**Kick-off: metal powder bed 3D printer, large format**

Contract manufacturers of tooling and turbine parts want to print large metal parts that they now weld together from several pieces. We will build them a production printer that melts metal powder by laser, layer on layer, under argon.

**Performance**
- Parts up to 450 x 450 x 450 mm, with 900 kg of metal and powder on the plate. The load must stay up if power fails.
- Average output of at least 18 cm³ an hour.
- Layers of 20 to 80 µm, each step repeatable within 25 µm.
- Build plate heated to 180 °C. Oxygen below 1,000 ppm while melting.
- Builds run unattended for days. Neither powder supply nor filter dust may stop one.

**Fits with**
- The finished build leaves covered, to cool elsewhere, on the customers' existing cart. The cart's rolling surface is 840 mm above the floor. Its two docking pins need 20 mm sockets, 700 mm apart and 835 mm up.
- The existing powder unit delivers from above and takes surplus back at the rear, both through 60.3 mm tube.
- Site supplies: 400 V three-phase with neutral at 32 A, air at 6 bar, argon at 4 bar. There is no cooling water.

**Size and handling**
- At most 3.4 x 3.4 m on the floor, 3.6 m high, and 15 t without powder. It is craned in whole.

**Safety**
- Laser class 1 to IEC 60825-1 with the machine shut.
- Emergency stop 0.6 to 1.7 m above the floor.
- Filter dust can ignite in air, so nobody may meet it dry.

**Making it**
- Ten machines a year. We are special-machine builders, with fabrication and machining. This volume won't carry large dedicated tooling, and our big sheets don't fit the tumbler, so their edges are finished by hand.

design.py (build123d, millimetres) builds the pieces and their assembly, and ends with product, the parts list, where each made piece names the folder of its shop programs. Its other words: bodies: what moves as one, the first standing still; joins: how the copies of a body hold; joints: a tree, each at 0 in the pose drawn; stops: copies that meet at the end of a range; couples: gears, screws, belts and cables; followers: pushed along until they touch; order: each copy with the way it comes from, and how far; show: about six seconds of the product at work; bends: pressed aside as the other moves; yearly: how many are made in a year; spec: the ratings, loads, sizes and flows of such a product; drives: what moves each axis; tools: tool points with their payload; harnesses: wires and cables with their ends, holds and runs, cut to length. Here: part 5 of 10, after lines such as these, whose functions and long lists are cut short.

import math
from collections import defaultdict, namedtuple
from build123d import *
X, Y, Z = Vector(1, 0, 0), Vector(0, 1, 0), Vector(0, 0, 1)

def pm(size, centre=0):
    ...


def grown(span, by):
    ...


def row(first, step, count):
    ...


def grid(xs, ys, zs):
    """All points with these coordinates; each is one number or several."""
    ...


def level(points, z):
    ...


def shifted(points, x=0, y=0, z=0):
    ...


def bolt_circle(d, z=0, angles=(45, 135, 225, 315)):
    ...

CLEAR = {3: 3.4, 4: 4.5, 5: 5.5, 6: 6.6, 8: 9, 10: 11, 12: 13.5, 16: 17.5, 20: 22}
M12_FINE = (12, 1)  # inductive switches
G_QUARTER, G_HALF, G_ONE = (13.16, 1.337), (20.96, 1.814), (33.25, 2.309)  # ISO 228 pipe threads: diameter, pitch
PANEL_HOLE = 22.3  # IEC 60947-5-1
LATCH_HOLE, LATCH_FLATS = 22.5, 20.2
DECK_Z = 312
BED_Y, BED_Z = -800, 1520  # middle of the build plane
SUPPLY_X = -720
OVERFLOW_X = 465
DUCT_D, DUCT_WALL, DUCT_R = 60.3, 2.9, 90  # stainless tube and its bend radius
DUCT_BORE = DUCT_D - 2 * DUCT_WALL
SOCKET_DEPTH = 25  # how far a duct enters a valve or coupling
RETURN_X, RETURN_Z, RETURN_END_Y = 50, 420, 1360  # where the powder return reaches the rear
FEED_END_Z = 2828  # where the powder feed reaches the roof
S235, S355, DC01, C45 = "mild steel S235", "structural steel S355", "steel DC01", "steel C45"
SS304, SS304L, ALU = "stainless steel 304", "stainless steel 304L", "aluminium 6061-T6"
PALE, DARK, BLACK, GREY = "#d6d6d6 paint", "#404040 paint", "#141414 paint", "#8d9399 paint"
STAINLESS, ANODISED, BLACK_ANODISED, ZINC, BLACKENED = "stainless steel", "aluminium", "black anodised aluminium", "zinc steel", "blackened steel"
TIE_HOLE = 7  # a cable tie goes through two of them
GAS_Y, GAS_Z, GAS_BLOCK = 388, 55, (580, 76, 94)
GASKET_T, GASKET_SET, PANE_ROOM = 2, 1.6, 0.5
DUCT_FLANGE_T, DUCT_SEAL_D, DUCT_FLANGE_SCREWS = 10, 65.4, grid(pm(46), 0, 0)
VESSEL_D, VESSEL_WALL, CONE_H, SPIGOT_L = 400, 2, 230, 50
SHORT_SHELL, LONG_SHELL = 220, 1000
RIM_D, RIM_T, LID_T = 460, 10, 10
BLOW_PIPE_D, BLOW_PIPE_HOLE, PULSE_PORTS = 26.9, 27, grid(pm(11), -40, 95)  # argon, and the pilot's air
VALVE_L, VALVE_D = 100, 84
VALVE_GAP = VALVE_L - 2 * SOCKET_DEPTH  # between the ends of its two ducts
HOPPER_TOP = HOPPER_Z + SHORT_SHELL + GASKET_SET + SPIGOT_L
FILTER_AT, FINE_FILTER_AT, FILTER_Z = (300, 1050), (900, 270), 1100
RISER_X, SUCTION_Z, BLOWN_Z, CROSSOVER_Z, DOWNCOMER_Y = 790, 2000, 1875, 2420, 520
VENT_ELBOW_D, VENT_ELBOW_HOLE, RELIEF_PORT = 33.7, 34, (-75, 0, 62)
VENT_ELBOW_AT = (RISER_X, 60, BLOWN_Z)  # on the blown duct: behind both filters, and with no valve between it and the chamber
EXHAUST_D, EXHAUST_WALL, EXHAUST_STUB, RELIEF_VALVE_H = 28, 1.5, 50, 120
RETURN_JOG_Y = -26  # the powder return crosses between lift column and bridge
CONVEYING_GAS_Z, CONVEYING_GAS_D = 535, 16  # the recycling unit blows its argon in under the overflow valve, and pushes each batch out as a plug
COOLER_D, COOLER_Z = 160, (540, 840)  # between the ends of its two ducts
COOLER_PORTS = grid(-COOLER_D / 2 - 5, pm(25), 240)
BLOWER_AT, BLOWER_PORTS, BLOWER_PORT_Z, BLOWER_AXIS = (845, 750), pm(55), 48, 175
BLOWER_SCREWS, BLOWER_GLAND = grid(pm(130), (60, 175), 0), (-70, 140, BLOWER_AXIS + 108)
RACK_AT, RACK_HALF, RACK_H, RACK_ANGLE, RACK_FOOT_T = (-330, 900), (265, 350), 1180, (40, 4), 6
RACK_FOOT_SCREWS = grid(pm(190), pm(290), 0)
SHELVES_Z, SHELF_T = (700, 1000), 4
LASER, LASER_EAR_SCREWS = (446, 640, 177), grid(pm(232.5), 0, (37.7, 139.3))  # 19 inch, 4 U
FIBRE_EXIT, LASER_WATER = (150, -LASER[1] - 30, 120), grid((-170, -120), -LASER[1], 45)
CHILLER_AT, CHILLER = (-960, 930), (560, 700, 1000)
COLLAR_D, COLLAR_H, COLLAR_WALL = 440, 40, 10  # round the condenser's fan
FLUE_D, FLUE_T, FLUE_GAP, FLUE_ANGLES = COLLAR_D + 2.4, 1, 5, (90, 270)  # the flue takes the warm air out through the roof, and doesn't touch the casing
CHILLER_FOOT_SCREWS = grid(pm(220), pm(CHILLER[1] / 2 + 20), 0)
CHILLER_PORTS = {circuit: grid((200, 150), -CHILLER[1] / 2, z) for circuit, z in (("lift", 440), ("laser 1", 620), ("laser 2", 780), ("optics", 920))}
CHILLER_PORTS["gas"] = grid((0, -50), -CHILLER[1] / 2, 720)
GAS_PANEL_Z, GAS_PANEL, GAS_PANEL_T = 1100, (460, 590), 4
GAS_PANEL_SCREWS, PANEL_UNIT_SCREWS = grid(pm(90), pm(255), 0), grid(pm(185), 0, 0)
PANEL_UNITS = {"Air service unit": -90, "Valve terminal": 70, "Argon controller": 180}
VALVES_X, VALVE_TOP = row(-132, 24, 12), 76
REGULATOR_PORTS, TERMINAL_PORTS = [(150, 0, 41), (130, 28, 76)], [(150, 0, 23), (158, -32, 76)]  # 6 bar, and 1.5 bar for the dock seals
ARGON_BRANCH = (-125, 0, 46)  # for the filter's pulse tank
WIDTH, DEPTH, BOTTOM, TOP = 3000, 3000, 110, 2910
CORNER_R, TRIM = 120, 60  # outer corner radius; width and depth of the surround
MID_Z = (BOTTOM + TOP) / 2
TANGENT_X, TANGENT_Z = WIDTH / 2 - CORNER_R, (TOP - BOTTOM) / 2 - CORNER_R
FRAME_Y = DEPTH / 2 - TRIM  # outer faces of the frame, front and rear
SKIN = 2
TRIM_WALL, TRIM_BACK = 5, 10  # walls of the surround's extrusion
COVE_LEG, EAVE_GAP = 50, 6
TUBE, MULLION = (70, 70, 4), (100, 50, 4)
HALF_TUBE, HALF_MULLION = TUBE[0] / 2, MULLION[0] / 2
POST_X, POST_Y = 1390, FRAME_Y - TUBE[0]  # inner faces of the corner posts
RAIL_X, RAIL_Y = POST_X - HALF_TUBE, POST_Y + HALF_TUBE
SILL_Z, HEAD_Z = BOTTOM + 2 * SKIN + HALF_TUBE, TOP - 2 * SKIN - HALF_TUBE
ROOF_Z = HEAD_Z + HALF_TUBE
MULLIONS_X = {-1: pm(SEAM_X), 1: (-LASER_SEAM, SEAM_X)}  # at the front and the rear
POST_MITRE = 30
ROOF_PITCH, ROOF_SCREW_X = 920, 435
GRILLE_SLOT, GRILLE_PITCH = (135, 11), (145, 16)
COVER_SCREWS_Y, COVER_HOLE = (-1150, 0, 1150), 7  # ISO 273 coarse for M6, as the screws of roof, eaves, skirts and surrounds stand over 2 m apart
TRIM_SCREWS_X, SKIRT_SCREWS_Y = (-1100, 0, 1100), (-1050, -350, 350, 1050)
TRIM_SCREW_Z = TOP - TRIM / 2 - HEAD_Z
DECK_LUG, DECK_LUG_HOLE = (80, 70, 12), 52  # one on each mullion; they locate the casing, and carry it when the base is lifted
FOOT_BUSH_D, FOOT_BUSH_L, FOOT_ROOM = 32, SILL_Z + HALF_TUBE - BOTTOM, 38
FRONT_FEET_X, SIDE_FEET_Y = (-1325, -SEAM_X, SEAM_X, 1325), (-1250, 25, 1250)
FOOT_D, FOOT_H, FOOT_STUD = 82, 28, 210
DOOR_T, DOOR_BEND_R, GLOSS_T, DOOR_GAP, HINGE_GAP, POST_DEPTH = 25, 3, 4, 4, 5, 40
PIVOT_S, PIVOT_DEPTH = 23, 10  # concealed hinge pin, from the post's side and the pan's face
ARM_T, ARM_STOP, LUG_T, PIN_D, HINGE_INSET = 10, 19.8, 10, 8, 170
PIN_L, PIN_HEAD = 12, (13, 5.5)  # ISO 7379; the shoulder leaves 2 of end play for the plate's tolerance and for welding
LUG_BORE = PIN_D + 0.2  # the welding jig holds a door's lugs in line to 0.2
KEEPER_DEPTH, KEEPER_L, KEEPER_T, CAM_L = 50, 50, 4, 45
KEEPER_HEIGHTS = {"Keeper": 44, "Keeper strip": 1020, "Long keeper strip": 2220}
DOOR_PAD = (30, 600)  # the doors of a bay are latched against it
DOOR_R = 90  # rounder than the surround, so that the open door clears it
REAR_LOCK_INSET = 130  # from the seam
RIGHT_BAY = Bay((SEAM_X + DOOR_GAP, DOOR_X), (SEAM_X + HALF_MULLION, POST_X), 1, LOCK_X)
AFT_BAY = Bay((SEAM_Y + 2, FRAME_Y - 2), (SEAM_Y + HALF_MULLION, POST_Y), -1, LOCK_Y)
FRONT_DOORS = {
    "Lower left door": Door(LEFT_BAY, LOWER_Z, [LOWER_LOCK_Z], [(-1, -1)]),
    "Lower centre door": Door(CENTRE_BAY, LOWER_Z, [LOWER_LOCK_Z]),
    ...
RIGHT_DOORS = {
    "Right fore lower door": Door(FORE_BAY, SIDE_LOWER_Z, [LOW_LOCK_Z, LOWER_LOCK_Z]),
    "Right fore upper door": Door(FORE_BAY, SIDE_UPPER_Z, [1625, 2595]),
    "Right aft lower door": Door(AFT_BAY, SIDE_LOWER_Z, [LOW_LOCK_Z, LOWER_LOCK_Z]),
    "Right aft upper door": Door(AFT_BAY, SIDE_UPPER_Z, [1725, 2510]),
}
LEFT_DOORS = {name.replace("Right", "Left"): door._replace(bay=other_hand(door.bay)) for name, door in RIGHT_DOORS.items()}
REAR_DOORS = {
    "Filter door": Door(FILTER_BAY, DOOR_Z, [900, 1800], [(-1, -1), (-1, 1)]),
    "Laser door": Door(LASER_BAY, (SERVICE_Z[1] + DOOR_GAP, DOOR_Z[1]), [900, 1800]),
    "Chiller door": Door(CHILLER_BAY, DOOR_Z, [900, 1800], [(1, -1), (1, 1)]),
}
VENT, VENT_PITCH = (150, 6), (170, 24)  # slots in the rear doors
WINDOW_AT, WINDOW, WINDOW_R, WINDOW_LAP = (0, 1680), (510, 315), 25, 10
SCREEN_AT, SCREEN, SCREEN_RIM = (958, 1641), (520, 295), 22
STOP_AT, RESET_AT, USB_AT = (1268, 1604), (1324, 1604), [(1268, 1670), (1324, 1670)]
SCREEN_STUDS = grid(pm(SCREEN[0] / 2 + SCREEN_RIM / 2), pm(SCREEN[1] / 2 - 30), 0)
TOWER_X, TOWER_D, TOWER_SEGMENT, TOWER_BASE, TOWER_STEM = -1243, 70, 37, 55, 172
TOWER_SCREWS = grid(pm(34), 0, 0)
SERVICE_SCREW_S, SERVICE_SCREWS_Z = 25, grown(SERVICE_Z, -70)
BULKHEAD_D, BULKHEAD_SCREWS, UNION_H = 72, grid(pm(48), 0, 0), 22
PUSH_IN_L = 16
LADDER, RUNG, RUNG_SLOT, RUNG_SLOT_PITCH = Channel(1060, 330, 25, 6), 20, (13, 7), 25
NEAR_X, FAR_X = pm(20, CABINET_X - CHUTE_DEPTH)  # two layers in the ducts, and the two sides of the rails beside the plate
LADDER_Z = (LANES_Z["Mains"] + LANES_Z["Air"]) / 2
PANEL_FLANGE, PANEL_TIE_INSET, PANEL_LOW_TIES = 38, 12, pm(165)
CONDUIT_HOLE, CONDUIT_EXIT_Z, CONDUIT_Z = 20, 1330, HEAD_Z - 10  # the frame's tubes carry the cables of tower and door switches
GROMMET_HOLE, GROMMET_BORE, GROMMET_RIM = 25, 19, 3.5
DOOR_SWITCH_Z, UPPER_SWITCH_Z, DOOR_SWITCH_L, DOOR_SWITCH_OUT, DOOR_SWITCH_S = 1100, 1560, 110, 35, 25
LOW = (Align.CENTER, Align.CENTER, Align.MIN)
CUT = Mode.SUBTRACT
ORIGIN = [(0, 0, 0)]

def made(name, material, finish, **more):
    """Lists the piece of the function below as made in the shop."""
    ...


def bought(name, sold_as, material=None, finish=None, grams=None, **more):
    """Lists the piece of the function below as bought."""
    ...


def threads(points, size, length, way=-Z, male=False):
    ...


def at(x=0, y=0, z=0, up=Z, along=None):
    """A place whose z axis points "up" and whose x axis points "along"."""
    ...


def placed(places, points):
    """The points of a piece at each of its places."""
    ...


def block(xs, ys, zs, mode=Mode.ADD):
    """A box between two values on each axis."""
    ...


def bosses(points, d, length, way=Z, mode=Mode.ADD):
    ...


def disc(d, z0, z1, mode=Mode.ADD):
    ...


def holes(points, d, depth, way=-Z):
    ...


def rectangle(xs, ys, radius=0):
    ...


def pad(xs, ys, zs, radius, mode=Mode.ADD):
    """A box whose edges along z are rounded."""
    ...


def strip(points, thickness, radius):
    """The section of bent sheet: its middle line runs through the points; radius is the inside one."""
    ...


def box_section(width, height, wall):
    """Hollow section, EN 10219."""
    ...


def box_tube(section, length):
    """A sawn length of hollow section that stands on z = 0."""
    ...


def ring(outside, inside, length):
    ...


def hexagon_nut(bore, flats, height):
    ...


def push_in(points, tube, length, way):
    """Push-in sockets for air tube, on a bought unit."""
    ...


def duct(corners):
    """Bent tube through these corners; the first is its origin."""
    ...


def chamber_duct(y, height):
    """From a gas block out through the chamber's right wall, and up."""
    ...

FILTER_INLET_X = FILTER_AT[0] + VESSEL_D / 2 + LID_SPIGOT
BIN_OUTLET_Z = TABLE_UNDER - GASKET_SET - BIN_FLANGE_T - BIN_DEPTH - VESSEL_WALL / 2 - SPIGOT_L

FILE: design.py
DUCTS = {
    "Suction duct": chamber_duct(-GAS_Y, SUCTION_Z) + [(RISER_X, FILTER_AT[1], SUCTION_Z), (FILTER_INLET_X + VALVE_GAP, FILTER_AT[1], SUCTION_Z)],
    "Blown duct": chamber_duct(GAS_Y, BLOWN_Z) + grid(RISER_X, DOWNCOMER_Y, (BLOWN_Z, COOLER_Z[1])),
    "Cooler duct": grid(RISER_X, DOWNCOMER_Y, COOLER_Z[0]) + grid(RISER_X, (DOWNCOMER_Y, BLOWER_AT[1] + SOCKET_DEPTH), DECK_Z + BLOWER_PORT_Z),
    "Crossover duct": grid(*FILTER_AT, (FILTER_Z + LONG_SHELL + GASKET_SET + LID_T + SPIGOT_L + VALVE_GAP, CROSSOVER_Z)) + grid(*FINE_FILTER_AT, (CROSSOVER_Z, FILTER_Z + SHORT_SHELL + GASKET_SET + SPIGOT_L)),
    "Blower duct": grid(*FINE_FILTER_AT, FILTER_Z - CONE_H - SPIGOT_L - VALVE_GAP) + grid(FINE_FILTER_AT[0], (FINE_FILTER_AT[1], BLOWER_AT[1] + SOCKET_DEPTH), DECK_Z + BLOWER_PORT_Z),
    "Powder return pipe": grid(OVERFLOW_X, BED_Y, BIN_OUTLET_Z - VALVE_GAP) + grid(OVERFLOW_X, (BED_Y, RETURN_JOG_Y), RETURN_Z) + grid(RETURN_X, (RETURN_JOG_Y, RETURN_END_Y), RETURN_Z),
}


@made("Suction duct", SS304, STAINLESS)
def make_suction_duct():
    return duct(DUCTS["Suction duct"])


@made("Blown duct", SS304, STAINLESS)
def make_blown_duct():
    corners = DUCTS["Blown duct"]
    with BuildPart() as pipe:
        add(duct(corners))
        holes([tuple(Vector(VENT_ELBOW_AT) - Vector(corners[0]))], VENT_ELBOW_HOLE, DUCT_D, -X)
    return pipe.part


@bought("Vent elbow", "weld-in elbow 33.7 x 2, R 38, with socket G1", SS304, STAINLESS, 240, threads=threads([RELIEF_PORT], G_ONE, 22))
def make_vent_elbow():
    """Its origin lies on the duct's axis."""
    x, _, top = RELIEF_PORT
    with BuildPart() as elbow:
        with BuildLine():
            FilletPolyline((-21, 0, 0), (x, 0, 0), RELIEF_PORT, radius=38)
        with BuildSketch(Plane.YZ.offset(-21)):
            Circle(VENT_ELBOW_D / 2)
            Circle(VENT_ELBOW_D / 2 - 2, mode=CUT)
        sweep()
        bosses([RELIEF_PORT], 42, 24, -Z)
        holes([RELIEF_PORT], G_ONE[0], 22)
    return elbow.part


@made("Cooler duct", SS304, STAINLESS)
def make_cooler_duct():
    return duct(DUCTS["Cooler duct"])


@bought("Gas cooler", "inline finned-coil gas cooler 3 kW, water cooled, clamp sleeves 60.3, push-in 8", SS304, STAINLESS, 6500)
def make_gas_cooler():
    """Takes the blower's and the melt's heat out of the argon."""
    length = COOLER_Z[1] - COOLER_Z[0]
    with BuildPart() as cooler:
        disc(COOLER_D, 5, length - 5)
        chamfer(cooler.edges().filter_by(GeomType.CIRCLE), 25)
        disc(VALVE_D - 10, -SOCKET_DEPTH, length + SOCKET_DEPTH)
        block((COOLER_PORTS[0][0], 0), pm(40), pm(15, COOLER_PORTS[0][2]))  # water header
        push_in(COOLER_PORTS, 8, PUSH_IN_L, -X)
        disc(DUCT_BORE, 0, length, CUT)
        for zs in ((-SOCKET_DEPTH, 0), (length, length + SOCKET_DEPTH)):
            disc(DUCT_D, *zs, CUT)
    return cooler.part


@made("Crossover duct", SS304, STAINLESS)
def make_crossover_duct():
    corners = DUCTS["Crossover duct"]
    with BuildPart() as pipe:
        add(duct(corners))
        disc(BLOW_PIPE_HOLE, 0, CROSSOVER_Z - corners[0][2] + DUCT_D, CUT)
    return pipe.part


@bought("Pulse tank", "filter back-pulse tank 5 l for argon at 4 bar, with air-piloted diaphragm valve 3/4, weld-in blow pipe 26.9 and push-in 6", SS304, STAINLESS, 4800)
def make_pulse_tank():
    """Blows down through the open outlet valve into the cartridge's core, and knocks the cake off into the cone."""
    with BuildPart() as tank:
        disc(160, 130, 410)
        fillet(tank.edges().filter_by(GeomType.CIRCLE), 35)
        pad(pm(40), pm(40), (60, 135), 12)
        disc(BLOW_PIPE_D, -50, 60)
        disc(BLOW_PIPE_D - 5, -50, 60, CUT)
        push_in(PULSE_PORTS, 6, PUSH_IN_L, -Y)
    return tank.part


@made("Blower duct", SS304, STAINLESS)
def make_blower_duct():
    return duct(DUCTS["Blower duct"])


@made("Powder return pipe", SS304, STAINLESS)
def make_powder_return_pipe():
    corners = DUCTS["Powder return pipe"]
    with BuildPart() as pipe:
        add(duct(corners))
        holes(grid(0, 0, CONVEYING_GAS_Z - corners[0][2]), CONVEYING_GAS_D, DUCT_D, X)
    return pipe.part


@bought("Conveying gas union", "weld-in compression union for tube 12, with sintered insert", SS304, STAINLESS, 70)
def make_conveying_gas_union():
    with BuildPart() as union:
        disc(CONVEYING_GAS_D, -5, 14)
        with Locations((0, 0, 14)):
            add(hexagon_nut(12, 22, PUSH_IN_L))
        disc(8, -5, 14, CUT)
    return union.part


@made("Feed stub", SS304, STAINLESS)
def make_feed_stub():
    return ring(DUCT_D, DUCT_BORE, FEED_END_Z - HOPPER_TOP - VALVE_GAP)


@made("Duct flange", SS304, STAINLESS)
def make_duct_flange():
    with BuildPart() as flange:
        with BuildSketch():
            SlotOverall(116, 69)
            Circle(DUCT_D / 2, mode=CUT)
        extrude(amount=DUCT_FLANGE_T)
        disc(DUCT_SEAL_D, 0, GASKET_SET, CUT)  # the O-ring seals on the wall
        holes(DUCT_FLANGE_SCREWS, CLEAR[6], DUCT_FLANGE_T, Z)
    return flange.part


@bought("Duct seal", "ORING 61x2")
def make_duct_seal():
    with BuildPart() as seal:
        Torus(31.5, 1)
    return seal.part


@bought("Duct clamp", "pipe clamp coupling for tube 60.3, EPDM lined", SS304, STAINLESS, 350)
def make_duct_clamp():
    with BuildPart() as clamp:
        disc(VALVE_D - 10, *pm(SOCKET_DEPTH))
        bosses(grid(VALVE_D / 2 - 2, -20, pm(12)), 12, 40, Y)
        disc(DUCT_D, *pm(SOCKET_DEPTH), CUT)
    return clamp.part


BLOWER = "gas-tight side channel blower with motor, 400 V 2.2 kW, 210 m3/h, clamp sleeves 60.3"


@bought("Blower", BLOWER, "aluminium", "#aeb4ba paint", 22000)
def make_blower():
    """The two ports face -y on y = 0; the motor lies over them, the ring housing behind."""
    ports = grid(BLOWER_PORTS, 0, BLOWER_PORT_Z)
    with BuildPart() as blower:
        block(pm(150), (40, 195), (0, 5))
        block(pm(75), (40, 195), (5, BLOWER_PORT_Z))
        bosses(grid(0, 246, BLOWER_AXIS), 334, 100, Y)
        with Locations(at(0, 10, BLOWER_AXIS, Y)):  # the motor: fan cowl and ribbed frame
            disc(174, 0, 65)
            disc(146, 65, 240)
            with Locations((0, 0, 65)), PolarLocations(78, 24, 7.5):
                Box(16, 3, 175, align=LOW)
        block(pm(45), (90, 190), (BLOWER_AXIS, BLOWER_AXIS + 130))  # terminal box, with its gland
        bosses([BLOWER_GLAND], 24, 25, X)
        bosses(ports, VALVE_D, 320, Y)
        holes(grid(0, 262, BLOWER_AXIS), 310, 68, Y)
        holes(ports, DUCT_BORE, 305, Y)
        holes(ports, DUCT_D, SOCKET_DEPTH, Y)
        holes(grid(0, 40, BLOWER_AXIS), 24.1, 230, Y)
        holes(BLOWER_SCREWS, CLEAR[10], 5, Z)
    return blower.part


@bought("Impeller", BLOWER, "aluminium", ANODISED, 3000)
def make_impeller():
    with BuildPart() as impeller:
        with Locations(at(0, 296, BLOWER_AXIS, Y)):
            Cylinder(100, 24)
            with PolarLocations(122, 24):
                Box(56, 3, 40)
        bosses(grid(0, 41, BLOWER_AXIS), 24, 250, Y)
    return impeller.part


# ======================================================================================== Lasers, chiller, air and argon
@made("Rack foot", S235, GREY)
def make_rack_foot():
    with BuildPart() as foot:
        pad(pm(RACK_HALF[0] + 8), pm(RACK_HALF[1] + 8), (0, RACK_FOOT_T), 5)
        pad(pm(RACK_HALF[0] - 60), pm(RACK_HALF[1] - 120), (0, RACK_FOOT_T), 20, CUT)
        holes(RACK_FOOT_SCREWS, CLEAR[10], RACK_FOOT_T, Z)
    return foot.part


@made("Rack post", S235, GREY)
def make_rack_post():
    """Angle with its corner on z; both legs are tapped, so that one post serves all four corners."""
    leg, wall = RACK_ANGLE
    inset = RACK_HALF[0] - LASER_EAR_SCREWS[-1][0]
    heights = [shelf + z for shelf in SHELVES_Z for _, _, z in LASER_EAR_SCREWS[:2]]
    with BuildPart() as post:
        block((0, leg), (0, wall), (RACK_FOOT_T, RACK_H))
        block((0, wall), (0, leg), (RACK_FOOT_T, RACK_H))
        holes(grid(inset, 0, heights), 6, wall, Y)
        holes(grid(0, inset, heights), 6, wall, X)
    return post.part


@made("Rack shelf", S235, GREY)
def make_rack_shelf():
    with BuildPart() as shelf:
        block(pm(RACK_HALF[0] - RACK_ANGLE[1]), pm(RACK_HALF[1] - RACK_ANGLE[1]), (-SHELF_T, 0))
        pad(pm(RACK_HALF[0] - 100), pm(RACK_HALF[1] - 100), (-SHELF_T, 0), 20, CUT)
    return shelf.part


@bought("Fibre laser", "fibre laser 500 W, 1070 nm, 19 inch 4 U, water cooled, 230 V 1800 W", "steel", "#c9ccd1 paint", 38000)
def make_fibre_laser():
    """Its ears bear on y = 0; fibre, water and power leave the far end."""
    width, depth, height = LASER
    with BuildPart() as laser:
        block(pm(width / 2), (-depth, 0), (0, height))
        block(pm(241.3), (0, 4), (0, height))
        holes(LASER_EAR_SCREWS, CLEAR[6], 4, Y)
        for x in pm(200):  # handles
            block(pm(5, x), (4, 40), (30, height - 30))
            block(pm(5, x), (4, 30), (40, height - 40), CUT)
        with Locations(at(0, 4, height / 2, Y, -X)):
            keypad(width / 2, height)
            bosses(grid(pm(140), 0, 0), 28, 10)  # key switch and emission lamp
        bosses([FIBRE_EXIT], 30, 30, Y)
        push_in(LASER_WATER, 12, PUSH_IN_L, -Y)
    return laser.part


def axial_fan(d, zs, blades):
    """A hub with pitched blades, held in its throat by a cross of struts below them."""
    with BuildPart() as fan:
        disc(0.35 * d, *zs)
        with Locations((0, 0, zs[0])), PolarLocations(0, 2, angular_range=180):
            Box(d + 2, 8, 3, align=LOW)
        with Locations((0, 0, sum(zs) / 2 + 2)), PolarLocations(0.3 * d, blades):
            Box(0.34 * d, 1.5 * (zs[1] - zs[0]), 2, rotation=(25, 0, 0))
    return fan.part


FLUE_SCREW_PLACES = [Rot(0, 0, angle) * at(FLUE_D / 2, 0, COLLAR_H / 2, X) for angle in FLUE_ANGLES]


@bought("Chiller", "deionised water chiller 7 kW, 400 V 3.2 kW, 30 l/min at 3 bar, five circuits with flow switches", "steel", "#c9ccd1 paint", 135000,
        threads=[threads([p], 6, COLLAR_WALL, Vector(p[:2]) / (-COLLAR_D / 2))[0] for p in bolt_circle(COLLAR_D, CHILLER[2] + COLLAR_H / 2, FLUE_ANGLES)])
def make_chiller():
    width, depth, height = CHILLER
    with BuildPart() as chiller:
        pad(pm(width / 2), pm(depth / 2), (5, height), 15)
        for x in pm(220):
            block(pm(25, x), pm(depth / 2 + 40), (0, 5))
        holes(CHILLER_FOOT_SCREWS, CLEAR[10], 5, Z)
        with Locations((0, 0, height)):
            disc(COLLAR_D, 0, COLLAR_H)
            disc(COLLAR_D - 2 * COLLAR_WALL, -120, COLLAR_H, CUT)
            add(axial_fan(COLLAR_D - 2 * COLLAR_WALL, (-70, 0), 5))
            with Locations(*FLUE_SCREW_PLACES):
                holes(ORIGIN, 6, 2 * COLLAR_WALL)
        with Locations(*grid(0, depth / 2, row(120, 50, 14))):  # condenser grille
            Box(460, 16, 30, mode=CUT)
        with Locations(at(0, depth / 2, height - 110, Y)):  # controller, and the tank's filler cap
            block((-220, -60), pm(45), (0, 6))
            block((-205, -115), pm(25), (4, 6), CUT)
            bosses(grid(-85, pm(16), 6), 16, 2)
            bosses(grid(170, 0, 0), 70, 20)
        for circuit, ports in CHILLER_PORTS.items():
            push_in(ports, 12 if "laser" in circuit else 8, PUSH_IN_L, -Y)
    return chiller.part


@made("Chiller flue", "galvanised steel DX51D", ZINC)
def make_chiller_flue():
    with BuildPart() as flue:
        add(ring(FLUE_D, FLUE_D - 2 * FLUE_T, ROOF_Z - FLUE_GAP - DECK_Z - CHILLER[2]))
        with Locations(*FLUE_SCREW_PLACES):
            holes(ORIGIN, CLEAR[6], 2 * FLUE_T)
    return flue.part


@made("Gas panel", S235, GREY)
def make_gas_panel():
    """The lines that pass it are tied to its two flanges and its lower edge."""
    edge, web = (GAS_PANEL[0] - GAS_PANEL_T) / 2, GAS_PANEL_T / 2
    with BuildPart() as panel:
        extrude(Plane.XZ * strip([(-edge, -PANEL_FLANGE), (-edge, web), (edge, web), (edge, -PANEL_FLANGE)], GAS_PANEL_T, 6), GAS_PANEL[1] / 2, both=True)
        extrude(at(0, LADDER_Z - GAS_PANEL_Z, PANEL_TIE_INSET - PANEL_FLANGE, X, Z) * rung_openings(LADDER.width, [0]), GAS_PANEL[0], both=True, mode=CUT)
        holes(GAS_PANEL_SCREWS, CLEAR[8], GAS_PANEL_T, Z)
        holes(placed([at(0, z) for z in PANEL_UNITS.values()], PANEL_UNIT_SCREWS), 6, GAS_PANEL_T, Z)
        holes(grid(PANEL_LOW_TIES, PANEL_TIE_INSET - GAS_PANEL[1] / 2, 0), TIE_HOLE, GAS_PANEL_T, Z)
    return panel.part


def panel_bracket():
    block(pm(197), pm(15), (0, 6))
    holes(PANEL_UNIT_SCREWS, CLEAR[6], 6, Z)


@bought("Air service unit", "air preparation set G1/2: lockable dump valve, filter regulator, soft start, 6 bar; second regulator for the dock seals, locked at 1.5 bar, with gauge and 2 bar relief valve",
        "aluminium", "#aeb4ba paint", 2520)
def make_air_service_unit():
    with BuildPart() as unit:
        panel_bracket()
        block(pm(110), pm(35), (6, 76))
        bosses(grid((-75, 0, 75), 35, 41), 44, 60, Y)
        bosses(grid(0, -35, 41), 52, 110, -Y)
        disc(42, 76, 100)
        push_in(grid(-110, 0, 41), 12, PUSH_IN_L, -X)
        block((110, REGULATOR_PORTS[0][0]), pm(35), (6, 76))  # the seals' regulator: 6 bar passes through it, and 1.5 bar leaves beside its gauge
        bosses(grid(130, 35, 41), 34, 55, Y)
        bosses(grid(130, 0, 76), 38, 20)
        for point, tube, way in zip(REGULATOR_PORTS, (12, 6), (X, Z)):
            push_in([point], tube, PUSH_IN_L, way)
        holes(grid(-120, 0, 41), 8, 280, X)
    return unit.part


@bought("Valve terminal", "valve terminal, twelve solenoid valves 24 V 1 W on a bus, push-in 6, in two pressure zones: ten at 6 bar, the two for the dock seals at 1.5 bar", "aluminium", "#3d6ea5 paint", 2400)
def make_valve_terminal():
    with BuildPart() as terminal:
        panel_bracket()
        block(pm(150), pm(50), (6, 40))
        with Locations(*grid(VALVES_X, 0, 40)):
            Box(20, 96, VALVE_TOP - 40, align=LOW)
        push_in(grid(VALVES_X, pm(20), VALVE_TOP), 6, PUSH_IN_L, Z)
        x, y, top = TERMINAL_PORTS[1]
        block(pm(8, x), pm(12, y), (6, top))  # feeds the second zone
        for point, tube, way in zip(TERMINAL_PORTS, (12, 6), (X, Z)):
            push_in([point], tube, PUSH_IN_L, way)
    return terminal.part


@bought("Argon controller", "argon mass flow controller 150 l/min with regulator, shut-off valve and 4 bar branch, 24 V 8 W", SS304, STAINLESS, 2600)
def make_argon_controller():
    with BuildPart() as controller:
        panel_bracket()
        block(pm(140), pm(20), (6, 46))
        block((-20, 70), pm(20), (46, 130))
        bosses(grid((-90, 110), 0, 46), 38, 55)
        for side in (-1, 1):
            push_in(grid(side * 140, 0, 26), 12, PUSH_IN_L, X * side)
        push_in([ARGON_BRANCH], 6, PUSH_IN_L, Z)
        holes(grid(-150, 0, 26), 8, 300, X)
    return controller.part


# ======================================================================================== Casing frame
def frame_rail(section, length):
    """A rail along x, about its middle."""
    with BuildPart() as rail:
        extrude(Plane.YZ * box_section(*section), length / 2, both=True)
    return rail.part


@made("Sill rail", S235, BLACK)
def make_sill_rail():
    with BuildPart() as rail:
        add(frame_rail(TUBE, 2 * POST_X))
        holes(grid(FRONT_FEET_X, 0, HALF_TUBE), FOOT_BUSH_D, TUBE[0])
        holes(grid(TRIM_SCREWS_X, -HALF_TUBE, -TRIM_SCREW_Z), COVER_HOLE, TUBE[0], Y)
    return rail.part


def head_rail(side):
    """Its holes lead the cables in from the mullions, and on through the right side rail."""
    with BuildPart() as rail:
        add(frame_rail(TUBE, 2 * POST_X))
        holes(grid(TRIM_SCREWS_X, -HALF_TUBE, TRIM_SCREW_Z), COVER_HOLE, TUBE[0], Y)
        holes(grid(MULLIONS_X[side], 0, -HALF_TUBE), CONDUIT_HOLE, TUBE[2], Z)
        holes(grid(RAIL_X, 0, CONDUIT_Z - HEAD_Z), GROMMET_HOLE, HALF_TUBE, Y * -side)
    return rail.part

@made("Front head rail", S235, BLACK)
def make_front_head_rail():
    with BuildPart() as rail:
        add(head_rail(-1))
        holes(shifted(TOWER_SCREWS, TOWER_X, 0, HALF_TUBE), 5, TUBE[2])
        holes(grid(TOWER_X, 0, HALF_TUBE), CONDUIT_HOLE, TUBE[2])
        holes(grid(FAR_X, 0, -HALF_TUBE), GROMMET_HOLE, TUBE[2], Z)
    return rail.part


@made("Rear head rail", S235, BLACK)
def make_rear_head_rail():
    return head_rail(1)


@made("Side sill", S235, BLACK)
def make_side_sill():
    with BuildPart() as rail:
        add(frame_rail(TUBE, 2 * POST_Y))
        holes(grid(SIDE_FEET_Y, 0, HALF_TUBE), FOOT_BUSH_D, TUBE[0])
        holes(grid(SKIRT_SCREWS_Y, 0, -HALF_TUBE), 6, TUBE[2], Z)
    return rail.part


@made("Side head rail", S235, BLACK)
def make_side_head_rail():
    with BuildPart() as rail:
        add(frame_rail(TUBE, 2 * POST_Y))
        holes(grid(COVER_SCREWS_Y, 0, HALF_TUBE), 6, TUBE[2])
    return rail.part


@made("Roof beam", S235, BLACK)
def make_roof_beam():
    with BuildPart() as beam:
        add(frame_rail(MULLION, 2 * POST_Y))
        holes(grid(COVER_SCREWS_Y, pm(ROOF_PITCH / 2 - ROOF_SCREW_X), MULLION[1] / 2), 6, MULLION[2])
    return beam.part


@made("Front waist rail", S235, BLACK)
def make_front_waist_rail():
    return frame_rail(MULLION, RIGHT_BAY.posts[1] - RIGHT_BAY.posts[0])


@made("Side waist rail", S235, BLACK)
def make_side_waist_rail():
    return frame_rail(MULLION, AFT_BAY.posts[1] - AFT_BAY.posts[0])


def mitred_post(across, along, wall):
    """An upright whose inner face is at x = 0; both ends are mitred to clear the eave and the skirt."""
    half = ROOF_Z - MID_Z
    short = half - across * math.tan(math.radians(POST_MITRE))
    with BuildPart() as post:
        extrude(Pos(across / 2, 0) * box_section(across, along, wall), half, both=True)
        with BuildSketch(Plane.XZ):
            Polygon((0, -half), (across, -short), (across, short), (0, half), align=None)
        extrude(amount=along, both=True, mode=Mode.INTERSECT)
    return post.part


@made("Corner post", S235, BLACK)
def make_corner_post():
    with BuildPart() as post:
        add(mitred_post(*TUBE))
        with Locations((0, 0, -MID_Z)):
            holes(grid(TUBE[0], 0, (DOOR_SWITCH_Z, UPPER_SWITCH_Z)), M12_FINE[0], TUBE[2], -X)
            holes(grid(0, 0, (DOOR_SWITCH_Z, UPPER_SWITCH_Z)), CLEAR[12], TUBE[2], X)
            holes(grid(0, 0, (CONDUIT_EXIT_Z, CONDUIT_Z)), GROMMET_HOLE, TUBE[2], X)
    return post.part


@made("Side post", S235, BLACK)
def make_side_post():
    return mitred_post(MULLION[1], MULLION[0], MULLION[2])


def mullion_tube(side):
    """Drilled for two door switches and their cables; its outer face looks to this side along y."""
    face, inward = side * MULLION[1] / 2, Y * -side
    with BuildPart() as mullion:
        add(box_tube(MULLION, HEAD_Z - SILL_Z - TUBE[0]))
        with Locations((0, 0, -SILL_Z - HALF_TUBE)):
            holes(grid(pm(DOOR_SWITCH_S), face, DOOR_SWITCH_Z), M12_FINE[0], MULLION[2], inward)
            holes(grid(pm(DOOR_SWITCH_S), -face, DOOR_SWITCH_Z), CLEAR[12], MULLION[2], -inward)
            holes(grid(0, -face, CONDUIT_EXIT_Z), GROMMET_HOLE, MULLION[2], -inward)
    return mullion.part


@made("Front mullion", S235, BLACK)
def make_front_mullion():
    return mullion_tube(-1)


@made("Rear mullion", S235, BLACK)
def make_rear_mullion():
    with BuildPart() as mullion:
        add(mullion_tube(1))
        with Locations((0, 0, -SILL_Z - HALF_TUBE)):
            holes(grid(pm(SERVICE_SCREW_S), MULLION[1] / 2, SERVICE_SCREWS_Z), 6, MULLION[2], -Y)
    return mullion.part


@made("Deck lug", S235, BLACK)
def make_deck_lug():
    width, length, thickness = DECK_LUG
    with BuildPart() as lug:
        block(pm(width / 2), (0, length), (0, thickness))
        fillet(lug.edges().filter_by(Axis.Z).group_by(Axis.Y)[-1], 20)
        holes(grid(0, DECK_LUG_HOLE, 0), CLEAR[12], thickness, Z)
    return lug.part


@made("Foot bush", S235, BLACK)
def make_foot_bush():
    return ring(FOOT_BUSH_D, 20, FOOT_BUSH_L)


@bought("Foot", "stainless levelling foot M20 x 180 with lock nut, conical base 82, 2000 kg", SS304, "chrome", 1040,
        threads=threads(grid(0, 0, FOOT_STUD), 20, FOOT_STUD - BOTTOM, male=True))
def make_foot():
    with BuildPart() as foot:
        with BuildSketch(Plane.XZ):
            Polygon((0, 0), (FOOT_D / 2, 0), (FOOT_D / 2, 5), (14, FOOT_H), (10, FOOT_H), (10, FOOT_STUD), (0, FOOT_STUD), align=None)
        revolve(axis=Axis.Z)
        with BuildSketch(Plane.XY.offset(FOOT_H)):
            RegularPolygon(11, 6, major_radius=False)
        extrude(amount=10)
        with BuildSketch(Plane.XY.offset(BOTTOM)):  # the lock nut, tightened against the bush
            RegularPolygon(15, 6, major_radius=False)
        extrude(amount=-10)
    return foot.part


# ======================================================================================== Surround, roof, eaves and skirts
def trim_section(hollow=True):
    """Round-nosed section: its back lies on y = 0, its crown at y = TRIM."""
    half = TRIM / 2
    with BuildSketch() as section:
        for radius, back, mode in [(half, 0, Mode.ADD), (half - TRIM_WALL, TRIM_BACK, CUT)][:1 + hollow]:
            with BuildLine():
                Polyline((-radius, half), (-radius, back), (radius, back), (radius, half))
                ThreePointArc((radius, half), (0, half + radius), (-radius, half))
            make_face(mode=mode)
    return section.sketch


@made("Surround rail", "aluminium 6063-T6", PALE)
def make_surround_rail():
    with BuildPart() as rail:
        extrude(Plane.YZ * trim_section(), TANGENT_X, both=True)
        holes(grid(TRIM_SCREWS_X, 0, 0), 6, TRIM_BACK, Z)
    return rail.part


@made("Surround stile", "aluminium 6063-T6", PALE)
def make_surround_stile():
    with BuildPart() as stile:
        extrude(Plane.YZ * trim_section(), TANGENT_Z, both=True)
    return stile.part


@made("Surround corner", ALU, PALE)
def make_surround_corner():
    with BuildPart() as corner:
        revolve(Plane.XZ * Pos(CORNER_R - TRIM / 2, 0) * trim_section(hollow=False), Axis.Z, 90)
    return corner.part


def cove(short_by):
    """A rolled corner sheet about the y axis, with a flat leg on top."""
    with BuildPart() as sheet:
        with BuildSketch(Plane.XZ):
            Circle(CORNER_R)
            Circle(CORNER_R - SKIN, mode=CUT)
            Polygon((0, 0), (2 * CORNER_R, 2 * short_by), (0, 2 * CORNER_R), align=None, mode=Mode.INTERSECT)
            add(rectangle((-COVE_LEG, 0), (CORNER_R - SKIN, CORNER_R)))
        extrude(amount=FRAME_Y, both=True)
    return sheet.part


@made("Eave", DC01, PALE)
def make_eave():
    with BuildPart() as eave:
        add(cove(EAVE_GAP))
        holes(grid(RAIL_X - TANGENT_X, COVER_SCREWS_Y, CORNER_R), COVER_HOLE, SKIN)
    return eave.part


@made("Skirt", DC01, PALE)
def make_skirt():
    with BuildPart() as skirt:
        add(cove(0))
        holes(grid(RAIL_X - TANGENT_X, SKIRT_SCREWS_Y, CORNER_R), COVER_HOLE, SKIN)
        for y in pm(RAIL_Y):
            holes(grid(FRONT_FEET_X[-1] - TANGENT_X, y, CORNER_R), FOOT_ROOM, SKIN)
        for ys in (pm(0, SIDE_FEET_Y[0]), pm(SIDE_FEET_Y[1]), pm(0, SIDE_FEET_Y[2])):  # notches for the feet
            pad((-2 * COVE_LEG, RAIL_X - TANGENT_X + FOOT_ROOM / 2), grown(ys, FOOT_ROOM / 2), (CORNER_R - SKIN, CORNER_R), 8, CUT)
    return skirt.part


@made("Roof sheet", DC01, PALE)
def make_roof_sheet():
    with BuildPart() as sheet:
        block(pm(ROOF_PITCH / 2 - 0.5), pm(FRAME_Y), (0, SKIN))
        holes(grid(pm(ROOF_SCREW_X), COVER_SCREWS_Y, SKIN), COVER_HOLE, SKIN)
    return sheet.part


@made("Right roof sheet", DC01, PALE)
def make_right_roof_sheet():
    with BuildPart() as sheet:
        add(make_roof_sheet())
        holes(level(shifted([VENT_ELBOW_AT], RELIEF_PORT[0] - ROOF_PITCH), SKIN), EXHAUST_D + 6, SKIN)
    return sheet.part


@made("Left roof sheet", DC01, PALE)
def make_left_roof_sheet():
    with BuildPart() as sheet:
        add(make_roof_sheet())
        with Locations((TOWER_X + ROOF_PITCH, -RAIL_Y, SKIN)):
            holes(TOWER_SCREWS, CLEAR[5], SKIN)
            holes(ORIGIN, 16, SKIN)
        with Locations((SUPPLY_X + ROOF_PITCH, BED_Y, SKIN)):
            holes(BULKHEAD_SCREWS, CLEAR[6], SKIN)
            holes(ORIGIN, BULKHEAD_D + 2, SKIN)
        with BuildSketch(), Locations((CHILLER_AT[0] + ROOF_PITCH, CHILLER_AT[1])):  # grille over the chiller's flue
            with GridLocations(*GRILLE_PITCH, *[int(COLLAR_D // pitch) for pitch in GRILLE_PITCH]):
                Rectangle(*GRILLE_SLOT)
        extrude(amount=SKIN, mode=CUT)
    return sheet.part


# ======================================================================================== Doors
def middle(door):
    return sum(door.bay.span) / 2, sum(door.height) / 2


def half_size(door):
    return (door.bay.span[1] - door.bay.span[0]) / 2, (door.height[1] - door.height[0]) / 2


def on_door(door, places):
    """Places on the wall, in the coordinates of a door."""
    return [(s - middle(door)[0], z - middle(door)[1], 0) for s, z in places]


def latch_section(play=0):
    with BuildSketch() as section:
        Circle((LATCH_HOLE - play) / 2)
        Rectangle(LATCH_FLATS - play, LATCH_FLATS - play, mode=Mode.INTERSECT)
    return section.sketch


def lock_holes(door, depth):
    with BuildSketch() as cutouts:
        for place in on_door(door, [(door.bay.lock, z) for z in door.locks]):
            with Locations(place):
                add(latch_section())
    extrude(cutouts.sketch, depth, dir=-Z, mode=CUT)


def door_opening(door, centre, size, radius, depth, lap=0):
    (x, y, _), = on_door(door, [centre])
    pad(pm(size[0] / 2 - lap, x), pm(size[1] / 2 - lap, y), (-depth, 0), radius, CUT)


def pan_depth(door):
    return DOOR_T - GLOSS_T * door.glazed


def door_pan(door):
    """A sheet with four edges folded inward; its face lies on z = 0. The folds stop short of a rounded corner."""
    w, h = half_size(door)
    bend = DOOR_BEND_R + SKIN
    fold = strip([(-bend - 1, -SKIN / 2), (-SKIN / 2, -SKIN / 2), (-SKIN / 2, -pan_depth(door))], SKIN, DOOR_BEND_R)
    relief = {(i, j): DOOR_R + SKIN if (i, j) in door.rounded else bend + 0.5 for i in (-1, 1) for j in (-1, 1)}
    with BuildPart() as pan:
        with BuildSketch():
            Rectangle(2 * (w - bend), 2 * (h - bend))
            for i, j in door.rounded:
                corner = rectangle((i * (w - DOOR_R), i * w), (j * (h - DOOR_R), j * h))
                add(corner, mode=CUT)
                add(corner & rectangle(pm(w), pm(h), DOOR_R))
        extrude(amount=SKIN, dir=-Z)
        for k in (-1, 1):
            upright = Plane((k * w, relief[k, -1] - h, 0), x_dir=X * k, z_dir=Y * -k)
            extrude(upright * fold, 2 * h - relief[k, -1] - relief[k, 1], dir=Y)
            across = Plane((relief[-1, k] - w, k * h, 0), x_dir=Y * k, z_dir=X * k)
            extrude(across * fold, 2 * w - relief[-1, k] - relief[1, k], dir=X)
        lock_holes(door, SKIN)
    return pan.part


def vented_door(door, *heights):
    with BuildPart() as pan:
        add(door_pan(door))
        with Locations(*[(0, z - middle(door)[1]) for z in heights]):
            with GridLocations(*VENT_PITCH, int(2 * (half_size(door)[0] - REAR_LOCK_INSET) // VENT_PITCH[0]), 14):
                Box(*VENT, 4 * SKIN, mode=CUT)
    return pan.part


def gloss_panel(door):
    w, h = half_size(door)
    with BuildPart() as panel:
        with BuildSketch() as outline:
            Rectangle(2 * w, 2 * h)
            for i, j in door.rounded:
                fillet(outline.vertices().sort_by_distance((i * w, j * h, 0))[0], DOOR_R)
        extrude(amount=GLOSS_T, dir=-Z)
        lock_holes(door, GLOSS_T)
    return panel.part


def control_openings(door, depth):
    door_opening(door, SCREEN_AT, SCREEN, 2, depth, lap=-0.5)
    holes(on_door(door, [STOP_AT, RESET_AT, *USB_AT]), PANEL_HOLE, depth)


@made("Upper left door", DC01, BLACK)
def make_upper_left_door():
    return door_pan(FRONT_DOORS["Upper left door"])


@made("Upper centre door", DC01, BLACK)
def make_upper_centre_door():
    door = FRONT_DOORS["Upper centre door"]
    with BuildPart() as pan:
        add(door_pan(door))
        door_opening(door, WINDOW_AT, WINDOW, WINDOW_R - WINDOW_LAP, SKIN, WINDOW_LAP)
    return pan.part


@made("Upper right door", DC01, BLACK)
def make_upper_right_door():
    door = FRONT_DOORS["Upper right door"]
    with BuildPart() as pan:
        add(door_pan(door))
        control_openings(door, SKIN)
        holes(shifted(SCREEN_STUDS, *on_door(door, [SCREEN_AT])[0]), 5, SKIN)
    return pan.part


@made("Left gloss panel", "acrylic", "#080808 plastic")
def make_left_gloss_panel():
    return gloss_panel(FRONT_DOORS["Upper left door"])


@made("Centre gloss panel", "acrylic", "#080808 plastic")
def make_centre_gloss_panel():
    door = FRONT_DOORS["Upper centre door"]
    with BuildPart() as panel:
        add(gloss_panel(door))
        door_opening(door, WINDOW_AT, WINDOW, WINDOW_R, GLOSS_T)
    return panel.part


@made("Right gloss panel", "acrylic", "#080808 plastic")
def make_right_gloss_panel():
    door = FRONT_DOORS["Upper right door"]
    with BuildPart() as panel:
        add(gloss_panel(door))
        control_openings(door, GLOSS_T)
    return panel.part


@bought("Front window", "laser safety window 509 x 314 x 4, OD 6 at 1070 nm", "glass", "smoked glass", 1600)
def make_front_window():
    with BuildPart() as pane:
        pad(pm(WINDOW[0] / 2 - 0.5), pm(WINDOW[1] / 2 - 0.5), (-GLOSS_T, 0), WINDOW_R - 0.5)
    return pane.part


@made("Lower left door", DC01, DARK)
def make_lower_left_door():
    return door_pan(FRONT_DOORS["Lower left door"])


@made("Lower centre door", DC01, DARK)
def make_lower_centre_door():
    return door_pan(FRONT_DOORS["Lower centre door"])


@made("Lower right door", DC01, DARK)
def make_lower_right_door():
    return door_pan(FRONT_DOORS["Lower right door"])


@made("Right fore lower door", DC01, PALE)
def make_right_fore_lower_door():
    return door_pan(RIGHT_DOORS["Right fore lower door"])


@made("Right fore upper door", DC01, PALE)
def make_right_fore_upper_door():
    return door_pan(RIGHT_DOORS["Right fore upper door"])


@made("Right aft lower door", DC01, PALE)
def make_right_aft_lower_door():
    return door_pan(RIGHT_DOORS["Right aft lower door"])


@made("Right aft upper door", DC01, PALE)
def make_right_aft_upper_door():
    return door_pan(RIGHT_DOORS["Right aft upper door"])


@made("Left fore lower door", DC01, PALE)
def make_left_fore_lower_door():
    return door_pan(LEFT_DOORS["Left fore lower door"])


@made("Left fore upper door", DC01, PALE)
def make_left_fore_upper_door():
    return door_pan(LEFT_DOORS["Left fore upper door"])


@made("Left aft lower door", DC01, PALE)
def make_left_aft_lower_door():
    return door_pan(LEFT_DOORS["Left aft lower door"])


@made("Left aft upper door", DC01, PALE)
def make_left_aft_upper_door():
    return door_pan(LEFT_DOORS["Left aft upper door"])


@made("Filter door", DC01, PALE)
def make_filter_door():
    return vented_door(REAR_DOORS["Filter door"], 550)


@made("Laser door", DC01, PALE)
def make_laser_door():
    return vented_door(REAR_DOORS["Laser door"], 2450)


@made("Chiller door", DC01, PALE)
def make_chiller_door():
    return vented_door(REAR_DOORS["Chiller door"], 450, 850, 1250)


# ======================================================================================== Door hardware
@made("Hinge arm", S235, BLACK)
def make_hinge_arm():
    """Welded to the post's side; the door's fold meets its shoulder when fully open."""
    with BuildPart() as arm:
        with BuildSketch() as outline:
            Polygon((0, -7), (PIVOT_S + 18, -7), (PIVOT_S + 18, 68), (PIVOT_S, 68), (PIVOT_S, ARM_STOP), (8, ARM_STOP), (0, 7), align=None)
            fillet(outline.vertices().group_by(Axis.X)[-1], 8)
            Circle(7)
            Circle(3, mode=CUT)
        extrude(amount=ARM_T / 2, both=True)
    return arm.part


@made("Hinge lug", S235, BLACK)
def make_hinge_lug():
    with BuildPart() as lug:
        with BuildSketch() as outline:
            add(rectangle((-17, 40), (SKIN - PIVOT_DEPTH, 11)))
            chamfer(outline.vertices().group_by(Axis.Y)[0].sort_by(Axis.X)[0], DOOR_BEND_R + 0.5)  # clears the fold's radius
            fillet(outline.vertices().group_by(Axis.Y)[-1].sort_by(Axis.X)[-1], 10)
            Circle(LUG_BORE / 2, mode=CUT)
        extrude(amount=LUG_T / 2, both=True)
    return lug.part


@bought("Hinge pin", "shoulder screw 8 x 12, M6, ISO 7379, 12.9", "alloy steel 42CrMo4", BLACKENED, 12, threads=threads(ORIGIN, 6, 11, male=True))
def make_hinge_pin():
    with BuildPart() as pin:
        disc(6, -11, 0)
        disc(PIN_D - 0.04, 0, PIN_L)
        disc(PIN_HEAD[0], PIN_L, PIN_L + PIN_HEAD[1])
        with BuildSketch(Plane.XY.offset(PIN_L + PIN_HEAD[1])):
            RegularPolygon(2, 6, major_radius=False)
        extrude(amount=-3.3, mode=CUT)
    return pin.part


@made("Keeper", S235, BLACK)
def make_keeper(piece="Keeper"):
    with BuildPart() as keeper:
        block((0, KEEPER_L), pm(KEEPER_HEIGHTS[piece] / 2), pm(KEEPER_T / 2))
        fillet(keeper.edges().filter_by(Axis.Z).group_by(Axis.X)[-1], 5)
    return keeper.part


@made("Keeper strip", S235, BLACK)
def make_keeper_strip():  # serves both locks of a door
    return make_keeper("Keeper strip")


@made("Long keeper strip", S235, BLACK)
def make_long_keeper_strip():  # serves both doors of a side's fore bay
    return make_keeper("Long keeper strip")


@bought("Door pad", "self-adhesive EPDM foam strip 30 x 15, 600 long", "foam", "black rubber", 40)
def make_door_pad():
    with BuildPart() as cushion:
        block(pm(DOOR_PAD[0] / 2), pm(DOOR_PAD[1] / 2), (0, POST_DEPTH - DOOR_T))
    return cushion.part


@bought("Door switch", "fail-safe inductive interlock switch M12 x 1 with lock nut, range 4, 24 V, clocked input and output for a series chain", SS304, STAINLESS, 70,
        threads=threads(ORIGIN, M12_FINE, DOOR_SWITCH_L - DOOR_SWITCH_OUT, male=True))
def make_door_switch():
    with BuildPart() as switch:
        add(hexagon_nut(10, 17, 4))
        disc(12, DOOR_SWITCH_OUT - DOOR_SWITCH_L, DOOR_SWITCH_OUT)
    return switch.part


LATCH = "clip-in quarter-turn latch 22, long housing, square 8 insert, cam 45"


@bought("Latch housing", LATCH, "PA6-GF30", "#303030 plastic", 18)
def make_latch_housing(panel=SKIN):
    flat = LATCH_FLATS / 2
    with BuildPart() as housing:
        disc(28, 0, 3)
        chamfer(housing.edges().group_by(Axis.Z)[-1], 1.5)
        extrude(latch_section(0.2), KEEPER_DEPTH - 2, dir=-Z)
        for side in (-1, 1):  # two sprung tongues catch behind the panel
            block((side * (flat - 2.5), side * flat), pm(4), (-panel - 14, 0), CUT)
            with BuildSketch(Plane.XZ):
                with BuildLine():
                    Polyline([(side * (flat + x), z - panel) for x, z in ((-1.5, -14), (-0.1, -14), (0.6, 0), (-0.8, 0))], close=True)
                make_face()
            extrude(amount=3.5, both=True)
        disc(14.1, -KEEPER_DEPTH, 3, CUT)
    return housing.part


bought("Black latch housing", LATCH, "PA6-GF30", "#141414 plastic", 18)
bought("Bright latch housing", LATCH, "PA6-GF30", "#9a9a9a plastic", 18)


@bought("Latch cam", LATCH, "steel", "#303030 paint", 85)
def make_latch_cam():
    grip = -KEEPER_DEPTH - KEEPER_T
    with BuildPart() as cam:
        pad((-10, CAM_L), pm(10), (grip - 4, grip), 6)
        disc(14, grip, -5)
        block(pm(4), pm(4), (-5, 2))
    return cam.part


# ======================================================================================== Operator's controls, tower, connections
@bought("Screen", "open-frame touch monitor 23.8 inch, 24 V 30 W", "glass and steel", "#3b4149 plastic", 5200)
def make_screen():
    w, h, back = SCREEN[0] / 2, SCREEN[1] / 2, -GLOSS_T - SKIN
    with BuildPart() as screen:
        pad(pm(w), pm(h), (-45, 0), 2)
        pad(pm(w + SCREEN_RIM), pm(h + SCREEN_RIM), (back - 2, back), 5)
        holes(SCREEN_STUDS, CLEAR[5], 10)
    return screen.part


@bought("Clinch stud", "STUD M5x12")
def make_clinch_stud():
    with BuildPart() as stud:
        disc(5, 0, 12)
    return stud.part


STOP_BUTTON = "mushroom stop button 22 mm for 6 mm panels, head 40, latching, 2 NC, 24 V"
RESET_BUTTON = "metal push button 22 mm for 6 mm panels, momentary, 1 NO, lit 24 V"
DEVICE_THREAD = threads(ORIGIN, (22, 1.5), 20, male=True)


@bought("Stop button body", STOP_BUTTON, "PA6", "black plastic", 14, threads=DEVICE_THREAD)
def make_stop_button_body():
    with BuildPart() as body:
        disc(29.5, 0, 11)
        disc(22, -20, 0)
        disc(16.1, -12, 11, CUT)
    return body.part


@bought("Stop button head", STOP_BUTTON, "PA6", "#e3120f plastic", 14)
def make_stop_button_head():
    with BuildPart() as head:
        disc(40, 20, 39)
        fillet(head.edges().group_by(Axis.Z)[-1], 7)
        disc(16, -7, 20)
    return head.part


@bought("Stop contacts", STOP_BUTTON, "PA6", "grey plastic", 32, threads=threads(ORIGIN, (22, 1.5), 14, Z))
def make_stop_contacts():
    with BuildPart() as contacts:
        disc(29, 0, 14)
        block(pm(15), pm(19), (14, 41))
        disc(22, 0, 16, CUT)
    return contacts.part


@bought("Reset button body", RESET_BUTTON, "zinc", "chrome", 30, threads=DEVICE_THREAD)
def make_reset_button_body():
    with BuildPart() as body:
        disc(29.5, 0, 9)
        chamfer(body.edges().group_by(Axis.Z)[-1], 1.5)
        disc(22, -20, 0)
        disc(19.1, -8, 9, CUT)
    return body.part


@bought("Reset button cap", RESET_BUTTON, "PC", "#d9d9d9 plastic", 3)
def make_reset_button_cap():
    with BuildPart() as cap:
        disc(19, -4, 9)
    return cap.part
